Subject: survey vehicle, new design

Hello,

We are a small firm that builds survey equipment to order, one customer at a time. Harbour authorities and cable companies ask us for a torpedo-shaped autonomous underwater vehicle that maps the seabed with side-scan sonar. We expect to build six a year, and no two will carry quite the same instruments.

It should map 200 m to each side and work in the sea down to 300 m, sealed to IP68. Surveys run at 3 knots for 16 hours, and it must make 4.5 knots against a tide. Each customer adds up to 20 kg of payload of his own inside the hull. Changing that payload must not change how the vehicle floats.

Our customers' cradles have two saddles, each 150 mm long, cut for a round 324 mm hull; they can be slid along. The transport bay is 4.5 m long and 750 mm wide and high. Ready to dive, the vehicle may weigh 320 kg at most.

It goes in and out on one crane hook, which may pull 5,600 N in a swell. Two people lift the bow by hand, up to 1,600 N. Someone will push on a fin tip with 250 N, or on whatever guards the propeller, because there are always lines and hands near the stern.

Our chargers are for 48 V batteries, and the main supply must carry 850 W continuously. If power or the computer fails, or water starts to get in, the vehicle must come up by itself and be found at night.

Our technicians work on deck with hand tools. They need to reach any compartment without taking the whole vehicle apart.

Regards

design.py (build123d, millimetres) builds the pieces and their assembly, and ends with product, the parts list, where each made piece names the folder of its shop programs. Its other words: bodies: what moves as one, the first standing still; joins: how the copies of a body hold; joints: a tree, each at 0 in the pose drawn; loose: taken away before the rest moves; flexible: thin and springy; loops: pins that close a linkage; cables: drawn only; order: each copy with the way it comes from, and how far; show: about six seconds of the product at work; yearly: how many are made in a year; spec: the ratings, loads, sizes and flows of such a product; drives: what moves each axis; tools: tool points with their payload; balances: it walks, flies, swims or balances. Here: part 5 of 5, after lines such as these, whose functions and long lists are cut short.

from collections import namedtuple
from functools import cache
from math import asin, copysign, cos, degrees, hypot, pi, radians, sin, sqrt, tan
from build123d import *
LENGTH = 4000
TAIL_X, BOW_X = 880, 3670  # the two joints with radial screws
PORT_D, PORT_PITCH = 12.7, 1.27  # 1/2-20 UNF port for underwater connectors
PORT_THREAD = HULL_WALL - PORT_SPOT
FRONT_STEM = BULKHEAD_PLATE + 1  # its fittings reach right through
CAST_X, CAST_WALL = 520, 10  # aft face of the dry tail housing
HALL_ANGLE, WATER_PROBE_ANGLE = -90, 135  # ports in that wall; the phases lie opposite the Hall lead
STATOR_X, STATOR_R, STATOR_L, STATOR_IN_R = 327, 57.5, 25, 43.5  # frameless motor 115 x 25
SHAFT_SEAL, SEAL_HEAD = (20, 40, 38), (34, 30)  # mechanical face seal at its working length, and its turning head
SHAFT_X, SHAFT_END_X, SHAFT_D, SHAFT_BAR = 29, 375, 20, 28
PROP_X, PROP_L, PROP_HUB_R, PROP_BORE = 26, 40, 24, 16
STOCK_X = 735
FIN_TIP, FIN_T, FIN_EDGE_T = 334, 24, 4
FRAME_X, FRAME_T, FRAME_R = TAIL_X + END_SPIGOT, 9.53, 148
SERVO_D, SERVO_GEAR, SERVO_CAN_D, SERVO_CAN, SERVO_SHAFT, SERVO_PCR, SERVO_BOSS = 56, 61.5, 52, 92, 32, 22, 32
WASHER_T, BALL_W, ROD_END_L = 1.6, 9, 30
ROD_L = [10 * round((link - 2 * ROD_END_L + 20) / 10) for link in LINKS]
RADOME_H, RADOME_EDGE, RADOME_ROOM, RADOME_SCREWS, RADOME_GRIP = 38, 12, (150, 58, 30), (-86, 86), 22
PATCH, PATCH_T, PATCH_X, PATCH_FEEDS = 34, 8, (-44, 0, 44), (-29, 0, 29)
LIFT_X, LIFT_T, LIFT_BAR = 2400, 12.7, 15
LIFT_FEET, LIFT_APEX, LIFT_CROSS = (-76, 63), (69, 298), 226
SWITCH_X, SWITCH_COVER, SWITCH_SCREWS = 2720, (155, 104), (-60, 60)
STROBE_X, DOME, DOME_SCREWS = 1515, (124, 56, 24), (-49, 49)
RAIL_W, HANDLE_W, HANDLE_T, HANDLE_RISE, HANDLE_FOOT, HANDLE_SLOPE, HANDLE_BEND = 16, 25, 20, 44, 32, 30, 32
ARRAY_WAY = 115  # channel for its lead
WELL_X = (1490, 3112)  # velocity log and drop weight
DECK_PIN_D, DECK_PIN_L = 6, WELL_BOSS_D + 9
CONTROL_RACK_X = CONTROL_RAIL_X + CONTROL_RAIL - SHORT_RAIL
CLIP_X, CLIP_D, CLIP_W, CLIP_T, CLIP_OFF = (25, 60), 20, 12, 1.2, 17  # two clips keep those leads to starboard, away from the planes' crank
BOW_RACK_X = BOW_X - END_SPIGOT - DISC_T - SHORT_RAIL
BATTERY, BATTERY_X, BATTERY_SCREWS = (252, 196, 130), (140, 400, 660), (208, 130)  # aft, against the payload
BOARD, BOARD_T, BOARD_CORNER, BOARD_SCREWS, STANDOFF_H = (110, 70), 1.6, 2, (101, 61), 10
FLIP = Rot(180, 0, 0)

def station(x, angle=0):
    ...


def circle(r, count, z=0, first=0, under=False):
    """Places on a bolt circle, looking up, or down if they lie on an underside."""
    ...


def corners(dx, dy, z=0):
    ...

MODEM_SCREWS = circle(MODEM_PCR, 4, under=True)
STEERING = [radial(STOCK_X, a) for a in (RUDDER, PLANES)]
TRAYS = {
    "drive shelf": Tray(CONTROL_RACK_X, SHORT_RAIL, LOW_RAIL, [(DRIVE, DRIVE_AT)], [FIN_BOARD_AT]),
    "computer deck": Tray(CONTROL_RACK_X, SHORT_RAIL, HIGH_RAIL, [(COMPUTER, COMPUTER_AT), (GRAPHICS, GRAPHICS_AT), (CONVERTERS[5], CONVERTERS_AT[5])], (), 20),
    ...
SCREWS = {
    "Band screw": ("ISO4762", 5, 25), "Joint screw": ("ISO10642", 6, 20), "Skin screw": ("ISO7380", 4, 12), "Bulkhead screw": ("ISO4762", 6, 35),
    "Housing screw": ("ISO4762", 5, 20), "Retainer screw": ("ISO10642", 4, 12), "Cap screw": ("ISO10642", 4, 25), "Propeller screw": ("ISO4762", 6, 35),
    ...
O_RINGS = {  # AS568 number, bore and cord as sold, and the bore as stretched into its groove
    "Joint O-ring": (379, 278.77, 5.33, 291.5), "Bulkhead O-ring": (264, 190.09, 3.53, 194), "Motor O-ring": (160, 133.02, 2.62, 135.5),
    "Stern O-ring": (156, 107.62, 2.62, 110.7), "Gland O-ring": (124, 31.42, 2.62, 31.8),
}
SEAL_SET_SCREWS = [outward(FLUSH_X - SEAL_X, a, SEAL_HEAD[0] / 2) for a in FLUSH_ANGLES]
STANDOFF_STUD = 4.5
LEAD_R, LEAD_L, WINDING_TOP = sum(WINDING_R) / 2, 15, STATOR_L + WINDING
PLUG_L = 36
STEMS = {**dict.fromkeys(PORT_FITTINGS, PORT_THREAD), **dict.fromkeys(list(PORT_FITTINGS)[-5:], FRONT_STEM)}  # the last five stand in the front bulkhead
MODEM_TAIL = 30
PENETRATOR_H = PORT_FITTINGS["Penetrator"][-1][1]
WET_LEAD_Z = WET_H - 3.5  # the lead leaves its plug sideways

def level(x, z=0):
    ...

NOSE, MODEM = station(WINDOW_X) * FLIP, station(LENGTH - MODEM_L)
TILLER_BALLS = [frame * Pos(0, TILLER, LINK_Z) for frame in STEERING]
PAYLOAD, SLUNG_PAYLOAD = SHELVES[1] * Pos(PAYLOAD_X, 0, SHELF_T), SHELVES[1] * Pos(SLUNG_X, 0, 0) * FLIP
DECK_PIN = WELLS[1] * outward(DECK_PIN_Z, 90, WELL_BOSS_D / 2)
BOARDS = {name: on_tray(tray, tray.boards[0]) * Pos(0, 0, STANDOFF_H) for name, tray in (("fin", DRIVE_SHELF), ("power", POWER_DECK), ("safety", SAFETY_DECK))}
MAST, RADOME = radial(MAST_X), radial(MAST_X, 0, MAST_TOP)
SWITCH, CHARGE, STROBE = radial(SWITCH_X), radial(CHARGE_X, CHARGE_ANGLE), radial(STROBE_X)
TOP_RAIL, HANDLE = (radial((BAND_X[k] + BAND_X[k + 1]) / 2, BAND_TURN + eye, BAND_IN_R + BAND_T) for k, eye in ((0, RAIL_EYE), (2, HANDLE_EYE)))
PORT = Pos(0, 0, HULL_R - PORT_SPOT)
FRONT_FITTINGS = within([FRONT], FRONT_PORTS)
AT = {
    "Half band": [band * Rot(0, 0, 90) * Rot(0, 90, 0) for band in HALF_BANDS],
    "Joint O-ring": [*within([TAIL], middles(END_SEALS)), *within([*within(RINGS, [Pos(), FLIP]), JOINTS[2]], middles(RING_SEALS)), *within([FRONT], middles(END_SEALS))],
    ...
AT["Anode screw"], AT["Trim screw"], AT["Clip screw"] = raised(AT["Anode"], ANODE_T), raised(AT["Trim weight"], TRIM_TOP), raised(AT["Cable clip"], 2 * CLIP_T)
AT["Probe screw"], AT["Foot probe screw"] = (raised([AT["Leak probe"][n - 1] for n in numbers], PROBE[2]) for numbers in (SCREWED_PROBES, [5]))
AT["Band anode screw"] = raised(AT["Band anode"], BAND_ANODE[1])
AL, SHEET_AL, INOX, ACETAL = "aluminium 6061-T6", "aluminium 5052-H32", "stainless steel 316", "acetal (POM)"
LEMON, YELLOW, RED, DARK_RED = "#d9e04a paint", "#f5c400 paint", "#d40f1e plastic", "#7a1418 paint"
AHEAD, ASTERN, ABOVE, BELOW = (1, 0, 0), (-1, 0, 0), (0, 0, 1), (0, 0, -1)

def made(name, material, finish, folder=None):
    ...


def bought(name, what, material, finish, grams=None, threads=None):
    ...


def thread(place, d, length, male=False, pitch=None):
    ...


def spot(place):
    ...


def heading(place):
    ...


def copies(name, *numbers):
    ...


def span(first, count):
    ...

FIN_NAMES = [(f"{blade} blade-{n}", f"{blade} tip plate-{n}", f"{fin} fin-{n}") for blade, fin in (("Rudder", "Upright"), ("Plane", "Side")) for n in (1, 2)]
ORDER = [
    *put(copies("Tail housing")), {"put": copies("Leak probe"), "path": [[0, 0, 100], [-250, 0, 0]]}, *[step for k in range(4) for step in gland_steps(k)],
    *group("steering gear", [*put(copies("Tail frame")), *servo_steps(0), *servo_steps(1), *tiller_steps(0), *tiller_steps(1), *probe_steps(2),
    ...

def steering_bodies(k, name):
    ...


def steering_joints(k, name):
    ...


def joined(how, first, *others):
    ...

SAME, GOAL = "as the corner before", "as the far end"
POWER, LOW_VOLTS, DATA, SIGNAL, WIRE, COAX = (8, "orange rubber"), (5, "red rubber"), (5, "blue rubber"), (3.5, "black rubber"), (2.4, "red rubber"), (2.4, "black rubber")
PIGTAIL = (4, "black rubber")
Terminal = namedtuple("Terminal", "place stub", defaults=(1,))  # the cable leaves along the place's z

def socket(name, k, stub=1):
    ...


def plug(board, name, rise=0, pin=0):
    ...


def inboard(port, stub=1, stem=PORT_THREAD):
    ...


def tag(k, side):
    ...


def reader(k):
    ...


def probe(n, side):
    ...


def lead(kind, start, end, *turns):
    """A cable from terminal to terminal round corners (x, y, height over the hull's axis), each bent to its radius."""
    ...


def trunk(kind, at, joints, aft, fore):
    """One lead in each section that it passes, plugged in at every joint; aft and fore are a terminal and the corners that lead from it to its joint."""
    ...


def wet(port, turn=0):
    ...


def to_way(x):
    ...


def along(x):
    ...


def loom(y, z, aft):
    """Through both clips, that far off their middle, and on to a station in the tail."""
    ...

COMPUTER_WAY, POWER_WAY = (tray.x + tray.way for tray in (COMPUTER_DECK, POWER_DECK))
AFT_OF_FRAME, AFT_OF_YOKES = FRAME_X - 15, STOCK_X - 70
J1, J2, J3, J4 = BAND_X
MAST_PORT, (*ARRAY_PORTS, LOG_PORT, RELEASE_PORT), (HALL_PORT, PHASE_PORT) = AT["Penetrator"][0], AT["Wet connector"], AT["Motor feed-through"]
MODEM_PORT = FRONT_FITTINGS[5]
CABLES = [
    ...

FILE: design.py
    *[lead(kind, socket("Thruster drive", k), inboard(port), *loom(*at, AFT_OF_YOKES), (CAST_X + 40, GOAL, GOAL))
      for kind, k, port, at in ((POWER, 1, PHASE_PORT, (-4.5, 2)), (SIGNAL, 2, HALL_PORT, (3, 6)), (SIGNAL, 3, AT["Water probe"][0], (3.5, 1)), (SIGNAL, 5, AT["Water switch"][0], (1, -2.5)))],
    lead(POWER, Terminal(PHASE_PORT * Pos(0, 0, PENETRATOR_H), -18), Terminal(station(STATOR_X, HALL_ANGLE) * Pos(-LEAD_R, 0, WINDING_TOP + LEAD_L), -18)),
    lead(SIGNAL, Terminal(HALL_PORT * Pos(0, 0, PENETRATOR_H)), Terminal(station(STATOR_X, HALL_ANGLE) * Pos(LEAD_R - 0.5, 0, WINDING_TOP + 6))),
    *[lead(WIRE, plug("fin", "rudder", pin=-2 * side), tag(0, side), along(COMPUTER_WAY + 6 - 2 * side), (SAME, SAME, -80), (SAME, -40 + 2 * side, SAME), *loom(-2 + 1.5 * side, -6.5, AFT_OF_FRAME + 2 * side), (SAME, GOAL, -104 - 2 * side), (GOAL, 57, GOAL)) for side in (-1, 1)],
    *[lead(WIRE, plug("fin", "planes", 14 + 2 * side, -2 * side), tag(1, side), along(CONTROL_RACK_X + 8), (SAME, -104, SAME), (CONTROL_RACK_X - 15, GOAL, -62 + 2 * side), along(GOAL)) for side in (-1, 1)],
    lead(SIGNAL, plug("fin", "rudder angle"), reader(0), along(COMPUTER_WAY + 10), (CONTROL_RACK_X + 5, -20, -76), *loom(5, -4, AFT_OF_FRAME), (GOAL, -56, SAME), (SAME, SAME, GOAL)),
    lead(SIGNAL, plug("fin", "planes angle"), reader(1), (COMPUTER_WAY, SAME, SAME), (SAME, SAME, GOAL)),
    lead(LOW_VOLTS, socket("Converter 5 V", 1), socket("Stack computer", 8), along(GOAL)),

    *trunk(DATA, (1, 0), (0,), (socket("Stack computer", 0), to_way(J1 - 10)), (socket("Inertial unit", 1), to_way(WELL_X[0] - 40))),
    *trunk(DATA, (2, 0), (0, 1), (socket("Stack computer", 1), to_way(J1 - 10)), (socket("Satellite receiver", 1), (SAME, -8, 64), to_way(POWER_WAY + 120))),
    *trunk(DATA, (0, 1), (0, 1, 2, 3), (socket("Stack computer", 2), to_way(J1 - 20)), (socket("Sonar processor", 0), along(J4 + 60), (SAME, -54, 60), to_way(SAME))),
    *trunk(SIGNAL, (1, 1), (0, 1, 2, 3), (socket("Stack computer", 3), to_way(J1 - 20)), (plug("safety", "heartbeat"), (SAME, GOAL, GOAL))),
    lead(SIGNAL, socket("Stack computer", 5), plug("fin", "bus", 28), (SAME, SAME, -20)),
    lead(SIGNAL, socket("Stack computer", 6), socket("Thruster drive", 4), (SAME, SAME, 0)),
    lead(DATA, socket("Stack computer", 7, 3), socket("Graphics module", 1, 3)),
    lead(DATA, inboard(LOG_PORT), socket("Inertial unit", 0), (SAME, SAME, GOAL)),
    lead(DATA, inboard(MAST_PORT), socket("Satellite receiver", 0), along(SWITCH_X - 150), (SWITCH_X - 80, 24, 128), (GOAL, SAME, 124)),
    *[lead(COAX, Terminal(MAST_PORT * Pos(x / 10, 0, PENETRATOR_H), 6), Terminal(RADOME * Pos(x, 0, RADOME_ROOM[2] - PATCH_T) * FLIP, 26)) for x in PATCH_FEEDS],
    *[part for port, k, at in zip(ARRAY_PORTS, (2, 3), ((0, 0), (6, 0))) for part in trunk(DATA, at, (2, 3), (inboard(port), along(J3 - 15), to_way(SAME)), (socket("Sonar processor", k), along(J4 + 25), to_way(SAME)))],
    *[lead(PIGTAIL, wet(port, 180), Terminal(port * Pos(-ARRAY_WAY, 0, WET_LEAD_Z) * Rot(0, 90, 0))) for port in ARRAY_PORTS],
    *[lead(PIGTAIL, wet(port), Terminal(port * Pos(-25, -28.6, WET_LEAD_Z) * Rot(-90, 0, 0)), (SAME, -30, SAME), (GOAL, SAME, SAME)) for port in (LOG_PORT, RELEASE_PORT)],
    lead(DATA, socket("Sonar processor", 4), inboard(MODEM_PORT * Pos(-2, 0, 0), stem=FRONT_STEM), (BOW_X - 50, -88, -24)),
    lead(SIGNAL, socket("Sonar processor", 5), inboard(FRONT_FITTINGS[0], stem=FRONT_STEM), (BOW_X - 50, SAME, -24)),
    lead(DATA, Terminal(AT["Connector plug"][0] * Pos(0, 0, PLUG_L), 12), Terminal(MODEM * Pos(0, 0, -MODEM_TAIL) * FLIP, 24), (SAME, -56, SAME), (GOAL, SAME, SAME)),

    *trunk(SIGNAL, (3, 1), (2, 3), (inboard(SWITCH * PORT), along(J3 - 130), to_way(J3 - 60)), (plug("safety", "switch"), (SAME, SAME, 84), to_way(BOW_RACK_X + 20))),
    *trunk(SIGNAL, (2, 1), (1, 2, 3), (inboard(STROBE * PORT), along(STROBE_X + 30), to_way(STROBE_X + 100)), (plug("safety", "strobe"), (SAME, GOAL, GOAL))),
    *trunk(SIGNAL, (5, 0), (3,), (inboard(RELEASE_PORT), (SAME, SAME, 84), to_way(WELL_X[1] + 60)), (plug("safety", "release"), (SAME, SAME, 74), to_way(BOW_RACK_X - 10))),
    *trunk(SIGNAL, (2, 0), (2, 3), (socket("Contactor", 2), (SAME, SAME, 10), along(J3 - 120), (J3 - 90, -40, -14), along(J3 - 5), to_way(SAME)), (plug("safety", "contactor"), (SAME, SAME, 84), to_way(BOW_RACK_X - 30))),
    lead(SIGNAL, plug("safety", "depth"), inboard(FRONT_FITTINGS[6], stem=FRONT_STEM), (SAME, SAME, GOAL)),
    lead(SIGNAL, probe(1, 1), probe(2, 1), (SAME, -42, -112), along(FRAME_X - 60), (FRAME_X - 20, -22, -100), along(GOAL)),
    *trunk(SIGNAL, (4, 0), (0,), (probe(2, -1), (CONTROL_RACK_X - 50, 2, SAME), (CONTROL_RACK_X - 25, SAME, -95), (CONTROL_RACK_X - 5, 2.5, -66), along(J1 - 30), to_way(SAME)), (probe(3, 1), (SAME, SAME, -60), (J1 + 90, SAME, 0), to_way(SAME))),
    *trunk(SIGNAL, (4, 0), (1, 2, 3), (probe(3, -1), (SAME, SAME, -70), (J1 + 105, GOAL, 0), to_way(SAME)), (plug("safety", "leak 1"), (SAME, GOAL, GOAL))),
    lead(SIGNAL, probe(4, -1), probe(5, 1)),
    *trunk(SIGNAL, (3, 0), (2,), (probe(5, -1), (SAME, GOAL, -50), along(J3 - 25), to_way(SAME)), (probe(6, -1), (SAME, GOAL, 45), along(J4 - 130), to_way(J4 - 190))),
    *trunk(SIGNAL, (3, 0), (3,), (probe(6, 1), (SAME, 0, 60), along(J4 - 90), to_way(SAME)), (plug("safety", "leak 2"), (SAME, GOAL, GOAL))),
    lead(SIGNAL, probe(7, 1), plug("safety", "leak 3"), along(BOW_X - 90), (SAME, SAME, -60), along(BOW_X - 30), (SAME, SAME, GOAL)),
]
PAIRS = ("rudder", "planes")
MOTOR = "frameless thruster motor 115 x 25, 48 V, 4.3 N m at 1300 rpm, Hall sensors"
SERVO = "fin gear motor 56 mm, planetary, 24 V 2 A, 30 rpm, 10 N m"
ENCODER = "magnetic encoder ring and reader 32, bore 12, absolute 17 bit, 5 V"
FACE_SEAL = "balanced mechanical face seal 20 x 40 x 38, carbon on silicon carbide, 316 and FKM, 40 bar at 10 m/s"
ROD_END = "rod end with ball, M6 inside thread, bore 6"

product = {
    "name": "Torpedo-shaped survey AUV, 324 mm by 4 m",
    "yearly": 6,
    "pieces": {name: entry for piece in (
        made("Tail housing", "aluminium A356", YELLOW), made("Tail fairing", SHEET_AL, YELLOW), made("Nose", SHEET_AL, LEMON), made("Battery tube", AL, YELLOW),
        *[made(name, AL, LEMON) for name in ("Control tube", "Navigation tube", "Aft collar", "Fore collar", "Payload tube", "Bow tube", "Keel well")],
        *[made(name, AL, "anodised aluminium") for name in ("Joint ring", "Front bulkhead", "Aft bulkhead", "Modem plate", "Modem post", "Propeller", "Spinner")],
        made("Stern tube", AL, "#15181c paint"), made("Motor housing", AL, "anodised aluminium"), made("Stock housing", AL, YELLOW),
        *[made(name, AL, "aluminium") for name in ("Bearing retainer", "Rotor hub", "Yoke", "Tiller", "Crank", "Tail frame", "Instrument plate", "Heat saddle", "Plug plate")],
        *[made(name, AL, "aluminium") for name in ("Rack disc", "Battery disc", "Short rail", "Control rail", "Tray cleat")], made("Battery tray", SHEET_AL, "aluminium"),
        made("Trim rail", AL, YELLOW), made("Trim weight", "mild steel S235", YELLOW), made("Nose window", "HDPE", "#c9d4b8 plastic"), made("Charge bezel", "PA12", "#f5c400 plastic"),
        *[made(name.capitalize(), AL, "aluminium") for name in TRAYS], made("Servo bracket", SHEET_AL, "aluminium"),
        *[made(name, INOX, "stainless steel") for name in ("Half band", "Propeller shaft", "Seal cap", "Guard ring", "Guard strut", "Fin stock", "Fin shoe", "Top rail", "Backing ring", "Stop post", "Plane rod", "Ring key", "Seal spacer")],
        *[made(name, INOX, DARK_RED) for name in ("Lifting saddle", "Lifting frame", "Bow handle")],
        *[made(name, ACETAL, RED, folder) for name, folder in (("Rudder blade", "blade"), ("Rudder tip plate", "tip_plate"), ("Upright fin", "fixed_fin"))],
        *[made(name, ACETAL, "#f5c400 plastic", folder) for name, folder in (("Plane blade", "blade"), ("Plane tip plate", "tip_plate"), ("Side fin", "fixed_fin"))],
        *[made(name, ACETAL, "white plastic") for name in ("Slide disc", "Battery slide disc", "Skid")],
        made("Antenna mast", "PA12", "#7a1418 plastic"), made("Radome", "PC", "clear"), made("Switch cover", "PA12", "#20261f plastic"), made("Charge cover", "PA12", "#3d7a3a plastic"),
        made("Strobe dome", "resin", "#b9bdb4 plastic"), made("Drop weight", "mild steel S235", "dark grey paint"), *[made(name, "mild steel S235", "zinc steel") for name in ("Payload weight", "Slung weight")],
        made("Ejector spring", "stainless steel 304", "stainless steel"),
        *[made(f"{name.title()} board", "FR4", "green plastic") for name in BOARDS],
        *[bought(name, f"{standard} M{m}x{length}", INOX, "stainless steel") for name, (standard, m, length) in SCREWS.items()],
        *[bought(name, f"O-ring AS568-{number}, {bore} x {cord}, NBR 70", "rubber NBR", "black rubber") for name, (number, bore, cord, _) in O_RINGS.items()],
        *[bought(name, size, INOX, "stainless steel") for name, size in (
            ("Well dowel", "ISO2338 6x20"), ("Link washer", "ISO7089 M6"), ("Handle washer", "ISO7089 M8"), ("Link nut", "ISO4035 M6"), ("Rotor nut", "ISO10511 M16x1.5"),
            ("Rudder rod", f"ROD M6x{ROD_L[0]}"), ("Lock washer", "wedge-locking washer pair M6, 6.5 x 10.8 x 2.2, stainless"), ("Blade pin", "slotted spring pin ISO 8752 5 x 24, stainless"), ("Deck pin", f"detent pin {DECK_PIN_D} x {DECK_PIN_L} with knob, stainless"),
            ("Propeller key", "parallel key DIN6885 A 5 x 5 x 25, stainless"), ("Rotor key", "parallel key DIN6885 A 6 x 6 x 25, stainless"))],
        {"Strap": {"bought": "T-bolt band clamp 330 x 16 x 0.8, stainless 316", "material": INOX, "finish": "stainless steel", "flexible": True}},
        bought("Insert", "INSERT M4x8", "brass", "brass"),
        bought("Standoff", "brass hexagon spacer M3 x 10 with stud", "brass", "brass", 2, [thread(Pos(), 3, STANDOFF_STUD, True), thread(Pos(0, 0, STANDOFF_H), 3, 7)]),
        bought("Bush", "flanged plain bush 17 x 19 x 12, flange 25, plastic", "filled pa6 with solid lubricant", "dark grey plastic", 1.3),
        bought("Stock seal", "rotary shaft seal 17 x 28 x 7, pressure type, 40 bar, FKM", "rubber FKM", "black rubber", 7),
        bought("Outer stock seal", "rotary shaft seal 17 x 30 x 7, pressure type, 40 bar, FKM", "rubber FKM", "black rubber", 8),
        bought("Shaft seal", FACE_SEAL, "silicon carbide", "dark grey plastic", 22),
        bought("Shaft seal head", FACE_SEAL, INOX, "stainless steel", 90, [thread(place, 4, (SEAL_HEAD[0] - SHAFT_D) / 2) for place in SEAL_SET_SCREWS]),
        *[bought(f"Thrust bearing {ring}", "angular contact ball bearing 7204, 20 x 47 x 14", "bearing steel", "steel", grams) for ring, grams in (("inner", 35), ("outer", 72))],
        *[bought(f"Tail bearing {ring}", "ball bearing 6805, 25 x 37 x 7", "bearing steel", "steel", grams) for ring, grams in (("inner", 8), ("outer", 14))],
        bought("Stator", MOTOR, "laminated silicon steel", "steel", 548.6), bought("Stator windings", MOTOR, "copper, potted", "copper", 370),
        bought("Stator leads", MOTOR, "copper wire in ptfe, glass-epoxy board", "green plastic", 5.2), bought("Rotor", MOTOR, "steel ring with neodymium magnets", "nickel", 367),
        bought("Servo", SERVO, "steel and zinc", "steel", 1700, [thread(place, 5, 10) for place in circle(SERVO_PCR, 4, first=45)]), bought("Servo shaft", SERVO, "steel C45", "steel", 35),
        bought("Encoder ring", ENCODER, "stainless steel", "blackened steel", 38), bought("Encoder reader", ENCODER, "zinc die casting", "zinc", 28),
        bought("Rod end", ROD_END, "zinc steel", "zinc steel", 19.6, [thread(Pos(ROD_END_L, 0, 0) * Rot(0, 90, 0), 6, 12)]), bought("Rod end ball", ROD_END, "bearing steel", "chrome", 5.4),
        *[bought(name, f"{what}, 1/2-20 UNF with face seal, 40 bar", INOX, "stainless steel", grams, [thread(Pos(), PORT_D, STEMS[name], True, PORT_PITCH)]) for name, what, grams in (
            ("Penetrator", "potted cable penetrator", 25), ("Strobe", "subsea LED strobe 12 V 2 W", 35), ("Main switch", "subsea latching magnetic switch 12 V 0.5 A", 20),
            ("Wet connector", "low-profile wet-mate connector with side-entry plug, 8 pins, 5 A", 35), ("Motor feed-through", "potted feed-through, 3 cores of 2.5 mm2 or 5 signal cores", 35),
            ("Charge socket", "flush wet-mate charge socket 60 V 15 A with two data pins", 25), ("Bulkhead connector", "wet-mate bulkhead connector, 8 pins, 5 A", 60),
            ("Pressure sensor", "depth pressure sensor 24 V", 55), ("Vacuum plug", "vacuum test port with cap", 50), ("Relief valve", "pressure relief valve", 60),
            ("Depth switch", "pressure switch that closes at 0.5 bar, 12 V 3 A", 80), ("Water probe", "capacitive water-in-oil switch 5 V", 30), ("Oil plug", "hexagon plug", 22),
            ("Water switch", "sea-water switch 5 V that closes when wet", 30))],
        bought("Compensator", "rolling-diaphragm oil compensator 30 ml, sprung to 0.3 bar, with level pin, 1/2-20 UNF with face seal", "acetal, FKM and stainless steel", "dark grey plastic", 170,
               [thread(Pos(), PORT_D, PORT_THREAD, True, PORT_PITCH)]),  # 45 K swell the oil by 29 ml, half of what the pair takes
        bought("Thruster oil", "insulating oil ISO VG 10, 0.85 litres", "mineral oil", "clear", 720),
        bought("Cable clip", f"nylon P-clip {CLIP_D}, for M5", "PA6", "black plastic", 2),
        bought("Connector plug", "wet-mate cable plug with locking sleeve, 8 pins, 5 A", "rubber CR", "black rubber", 30),  # the two without a cable are blanking plugs of the same shape
        bought("Charge plug", "blanking plug of the flush wet-mate charge socket, 40 bar", "rubber CR", "black rubber", 1.5),
        bought("Anode", "zinc disc anode 32 x 12", "zinc", "zinc", 66),
        bought("Band anode", "zinc disc anode 44 x 10", "zinc", "zinc", 104),  # the bands grip bare metal, so each anode guards the tubes on both sides
        bought("Section connector", "modular panel feed-through connector with 16 keyed plugs a side, 80 V, 30 A power and 8-pin signal inserts", "PBT-GF30 V0", "dark grey plastic", 130),
        bought("Nose foam", "two-part polyurethane pouring resin that rises to a rigid closed-cell foam, 320 kg/m3, for 300 m", "polyurethane", "white plastic", 3280),
        bought("Acoustic modem", "underwater acoustic modem 18 to 34 kHz with transponder mode, 12 V 24 W", "acetal and polyurethane", "#c9d4b8 plastic", 1300, [thread(place, 4, 10) for place in MODEM_SCREWS]),
        bought("Velocity log", "Doppler velocity log 600 kHz, four beams, 24 V 4 W", "acetal and polyurethane", "dark grey plastic", 1700),
        bought("Release magnet", "subsea permanent holding magnet 114 x 36, 1500 N without current, with release coil 12 V 1 A and lead", "stainless steel", "stainless steel", 2100),
        bought("Sonar array", "side-scan sonar array 150 kHz, 0.6 by 40 degrees, 850 long", "polyurethane", "#d8ae10 plastic", 2300),
        bought("Patch antenna", "ceramic patch antenna 34 x 34 x 8, GNSS, Iridium or 2.4 GHz", "ceramic", "#6f9fd8 plastic", 32),
        bought("Potting", "polyurethane potting resin", "polyurethane", "white plastic", 190),
        bought("Battery module", "lithium-ion battery module 48 V 40 Ah, 30 A, with protection board, thermistors and cell monitor on isolated CAN", "cells in a flame-retardant case", "#26456e plastic", 13000,
               [thread(place * FLIP, 6, 10) for place in corners(*BATTERY_SCREWS)]),
        bought("Leak probe", "leak probe 5 V, wired through", "glass-epoxy and sponge", "blue plastic", 3),
        bought("Thruster drive", "brushless servo drive 48 V, 20 A, 45 A peak, CAN, with enable input", "aluminium", "black paint", 450),
        bought("Stack computer", "PC/104 computer stack with serial, CAN and Ethernet switch cards, 5 V 15 W", "glass-epoxy and aluminium", "green plastic", 650),
        bought("Graphics module", "graphics processor module on carrier and heat sink, 12 V 15 W", "aluminium", "black paint", 300),
        *[bought(f"Converter {volts} V", f"isolated converter 48 V to {volts} V, {watts} W", "aluminium", "dark grey plastic", 220) for volts, watts in ((24, 240), (12, 60), (5, 50))],
        bought("Main fuse", "three-way fuse block 80 V with fuses of 30, 15 and 2 A", "PBT-GF30 V0", "black plastic", 140),
        bought("Charge fuse", "ideal-diode module 80 V 30 A with 15 A fuse and CAN feed-through", "PBT-GF30 V0", "black plastic", 140),
        bought("Contactor", "contactor 80 V 100 A with precharge, coil 12 V 2 W", "PBT-GF30 V0", "white plastic", 320),
        bought("Satellite receiver", "GNSS receiver with Wi-Fi radio and self-reporting Iridium beacon, 12 V 3 W", "aluminium", "aluminium", 150),
        bought("Reserve battery", "lithium-ion battery 12 V 7 Ah with 4 A charger for 36 to 60 V, protection board and thermistor", "cells in a flame-retardant case", "#26456e plastic", 600),
        bought("Inertial unit", "fibre-optic inertial navigation unit, 24 V 12 W", "aluminium", "#35507a paint", 2600),
        bought("Sonar processor", "side-scan sonar processor with serial server, 24 V 25 W", "aluminium", "black paint", 1500),
    ) for name, entry in piece.items()},
    "bodies": {
        "hull": ["Tail housing-1"],
        "propeller": [*[f"{name}-1" for name in ("Propeller", "Propeller shaft", "Propeller key", "Spinner", "Propeller screw", "Rotor", "Rotor hub", "Rotor key", "Rotor nut", "Tail bearing inner", "Shaft seal head")],
                      "Lock washer-5", *copies("Seal set screw", 1, 2), *copies("Thrust bearing inner", 1, 2)],
        **steering_bodies(0, PAIRS[0]), **steering_bodies(1, PAIRS[1]),
        "deck pin": ["Deck pin-1"],
    },
    "joins": [  # screws without a lock washer are set with medium threadlocker, and those in the sea in isolating paste; neither is listed
        *joined("weld", "Battery tube-1", "Aft collar-1", "Fore collar-1"),  # TIG butt welds from both sides, lined up on an expanding clamp and dressed flush
        *joined("weld", "Navigation tube-1", "Keel well-1"), *joined("weld", "Payload tube-1", "Keel well-2"),  # TIG fillets of 8, inside and outside; the tubes' ends are machined afterwards
        *joined("weld", "Lifting saddle-1", "Lifting frame-1"),  # TIG fillet of 5
        *joined("weld", "Seal cap-1", *copies("Guard strut", 1, 2, 3)), *joined("weld", "Guard ring-1", *copies("Guard strut", 1, 2, 3)),
        *[[f"Half band-{2 * k + n}", f"{tube}-1", "clamp"] for k, tubes in enumerate((("Control tube", "Navigation tube"), ("Navigation tube", "Aft collar"), ("Fore collar", "Payload tube"), ("Payload tube", "Bow tube")))
          for tube in tubes for n in (1, 2)],
        *[[strap, part, "clamp"] for strap in copies("Strap", 1, 2) for part in ("Battery tube-1", "Lifting saddle-1")],
        *[[f"Well dowel-{n}", f"Keel well-{n}", "press"] for n in (1, 2)],
        *[[f"Bush-{n}", f"Stock housing-{(n + 1) // 2}", "press"] for n in span(1, 8)],
        *[[f"{name}-{n}", f"Stock housing-{n}", "press"] for name in ("Stock seal", "Outer stock seal") for n in span(1, 4)],
        *[[f"Blade pin-{n}", part, "press"] for n in span(1, 12) for part in (f"Fin stock-{(n + 2) // 3}", FIN_NAMES[(n - 1) // 3][0])],
        *[[f"Tiller-{k + 1}", f"Fin stock-{2 * k + 1}", "clamp"] for k in (0, 1)],
        *[[f"Joint O-ring-{n}", spigot, "press"] for n, spigot in enumerate(["Tail housing-1"] * 2 + sorted(4 * copies("Joint ring", *span(1, 3))) + ["Fore collar-1"] * 2 + ["Front bulkhead-1"] * 2, 1)],
        *joined("press", "Propeller shaft-1", "Tail bearing inner-1", *copies("Thrust bearing inner", 1, 2)), *joined("press", "Stern tube-1", "Shaft seal-1"),
        *joined("press", "Antenna mast-1", *copies("Insert", 1, 2)),  # melted in
        *[[f"Connector plug-{n}", f"Bulkhead connector-{n}", "press"] for n in span(1, 3)],  # pushed on and kept by a screwed sleeve
        *joined("press", "Charge socket-1", "Charge plug-1"),
        *joined("glue", "Motor housing-1", "Stator-1"), *joined("glue", "Rotor hub-1", "Rotor-1"), *[[f"Encoder ring-{n}", f"Servo shaft-{n}", "glue"] for n in (1, 2)],
        *joined("glue", "Radome-1", "Potting-1", *copies("Patch antenna", 1, 2, 3)), *joined("glue", "Nose-1", "Nose foam-1"), *joined("magnet", "Release magnet-1", "Drop weight-1"),
        *joined("glue", "Tail housing-1", "Leak probe-1"), *joined("glue", "Battery tube-1", "Charge bezel-1"),  # bedded in polyurethane
    ],
    "joints": [{"name": "propeller", "type": "hinge", "on": "hull", "moves": "propeller", "at": spot(station(PROP_X)), "axis": list(AHEAD)}, *steering_joints(0, PAIRS[0]), *steering_joints(1, PAIRS[1]),
               {"name": "deck pin", "type": "slide", "on": "hull", "moves": "deck pin", "at": spot(DECK_PIN), "axis": heading(DECK_PIN), "range": [0, DECK_PIN_L], "loose": True}],  # pulled at the launch
    "loops": [{"between": [f"{name} link", name], "at": spot(TILLER_BALLS[k]), "axis": heading(STEERING[k])} for k, name in enumerate(PAIRS)],
    "drives": [
        {"joint": "propeller", "by": ["Stator-1", "Rotor-1"], "rated": 4.3, "peak": 12, "speed": 1300 * 6, "brake": False},
        *[{"joint": name, "by": [f"Servo-{k + 1}", f"Servo shaft-{k + 1}"], "rated": 15, "peak": 15, "speed": 60, "brake": False} for k, name in enumerate(PAIRS)],  # 10 N m on the crank gives 17.2, less 1.9 of friction; the driver limits the current
    ],
    "tools": [{"on": "Instrument plate-2", "at": spot(PAYLOAD), "payload_kg": 20}],  # a payload takes the place of as many weights over and under the plate, on the same screws
    "balances": True,
    "cables": CABLES,
    "order": ORDER,
    "show": [
        {"move": {"propeller": 720}, "seconds": 1, "steady": True},
        {"move": {"propeller": 1800, "planes": 28}, "seconds": 1.2, "steady": True},
        {"move": {"propeller": 2880, "planes": 0, "rudder": 30}, "seconds": 1.2, "steady": True},
        {"move": {"propeller": 4320, "planes": -28, "rudder": -30}, "seconds": 1.6, "steady": True},
        {"move": {"propeller": 5400, "planes": 0, "rudder": 0}, "seconds": 1.2, "steady": True},
    ],
    "spec": {
        "size": [LENGTH, None, None], "grams": 280000, "volts": 48, "watts": 850, "ip": 68,
        "loads": [  # twice its weight on the crane's hook, level and hanging tail down; a hand on a rudder's tip; the bow raised by its handle
            *[{"on": "Lifting frame-1", "newtons": 5600, "way": way, "at": spot(level(LIFT_X + LIFT_APEX[0], LIFT_APEX[1]))} for way in (list(ABOVE), [0.73, 0, 0.68])],
            {"on": "Rudder blade-1", "newtons": 250, "way": [0, 1, 0], "at": spot(level(STOCK_X, FIN_TIP))},
            {"on": "Bow handle-1", "newtons": 1600, "way": list(ABOVE), "at": spot(HANDLE * Pos(0, 0, HANDLE_RISE))},
        ],
    },
}
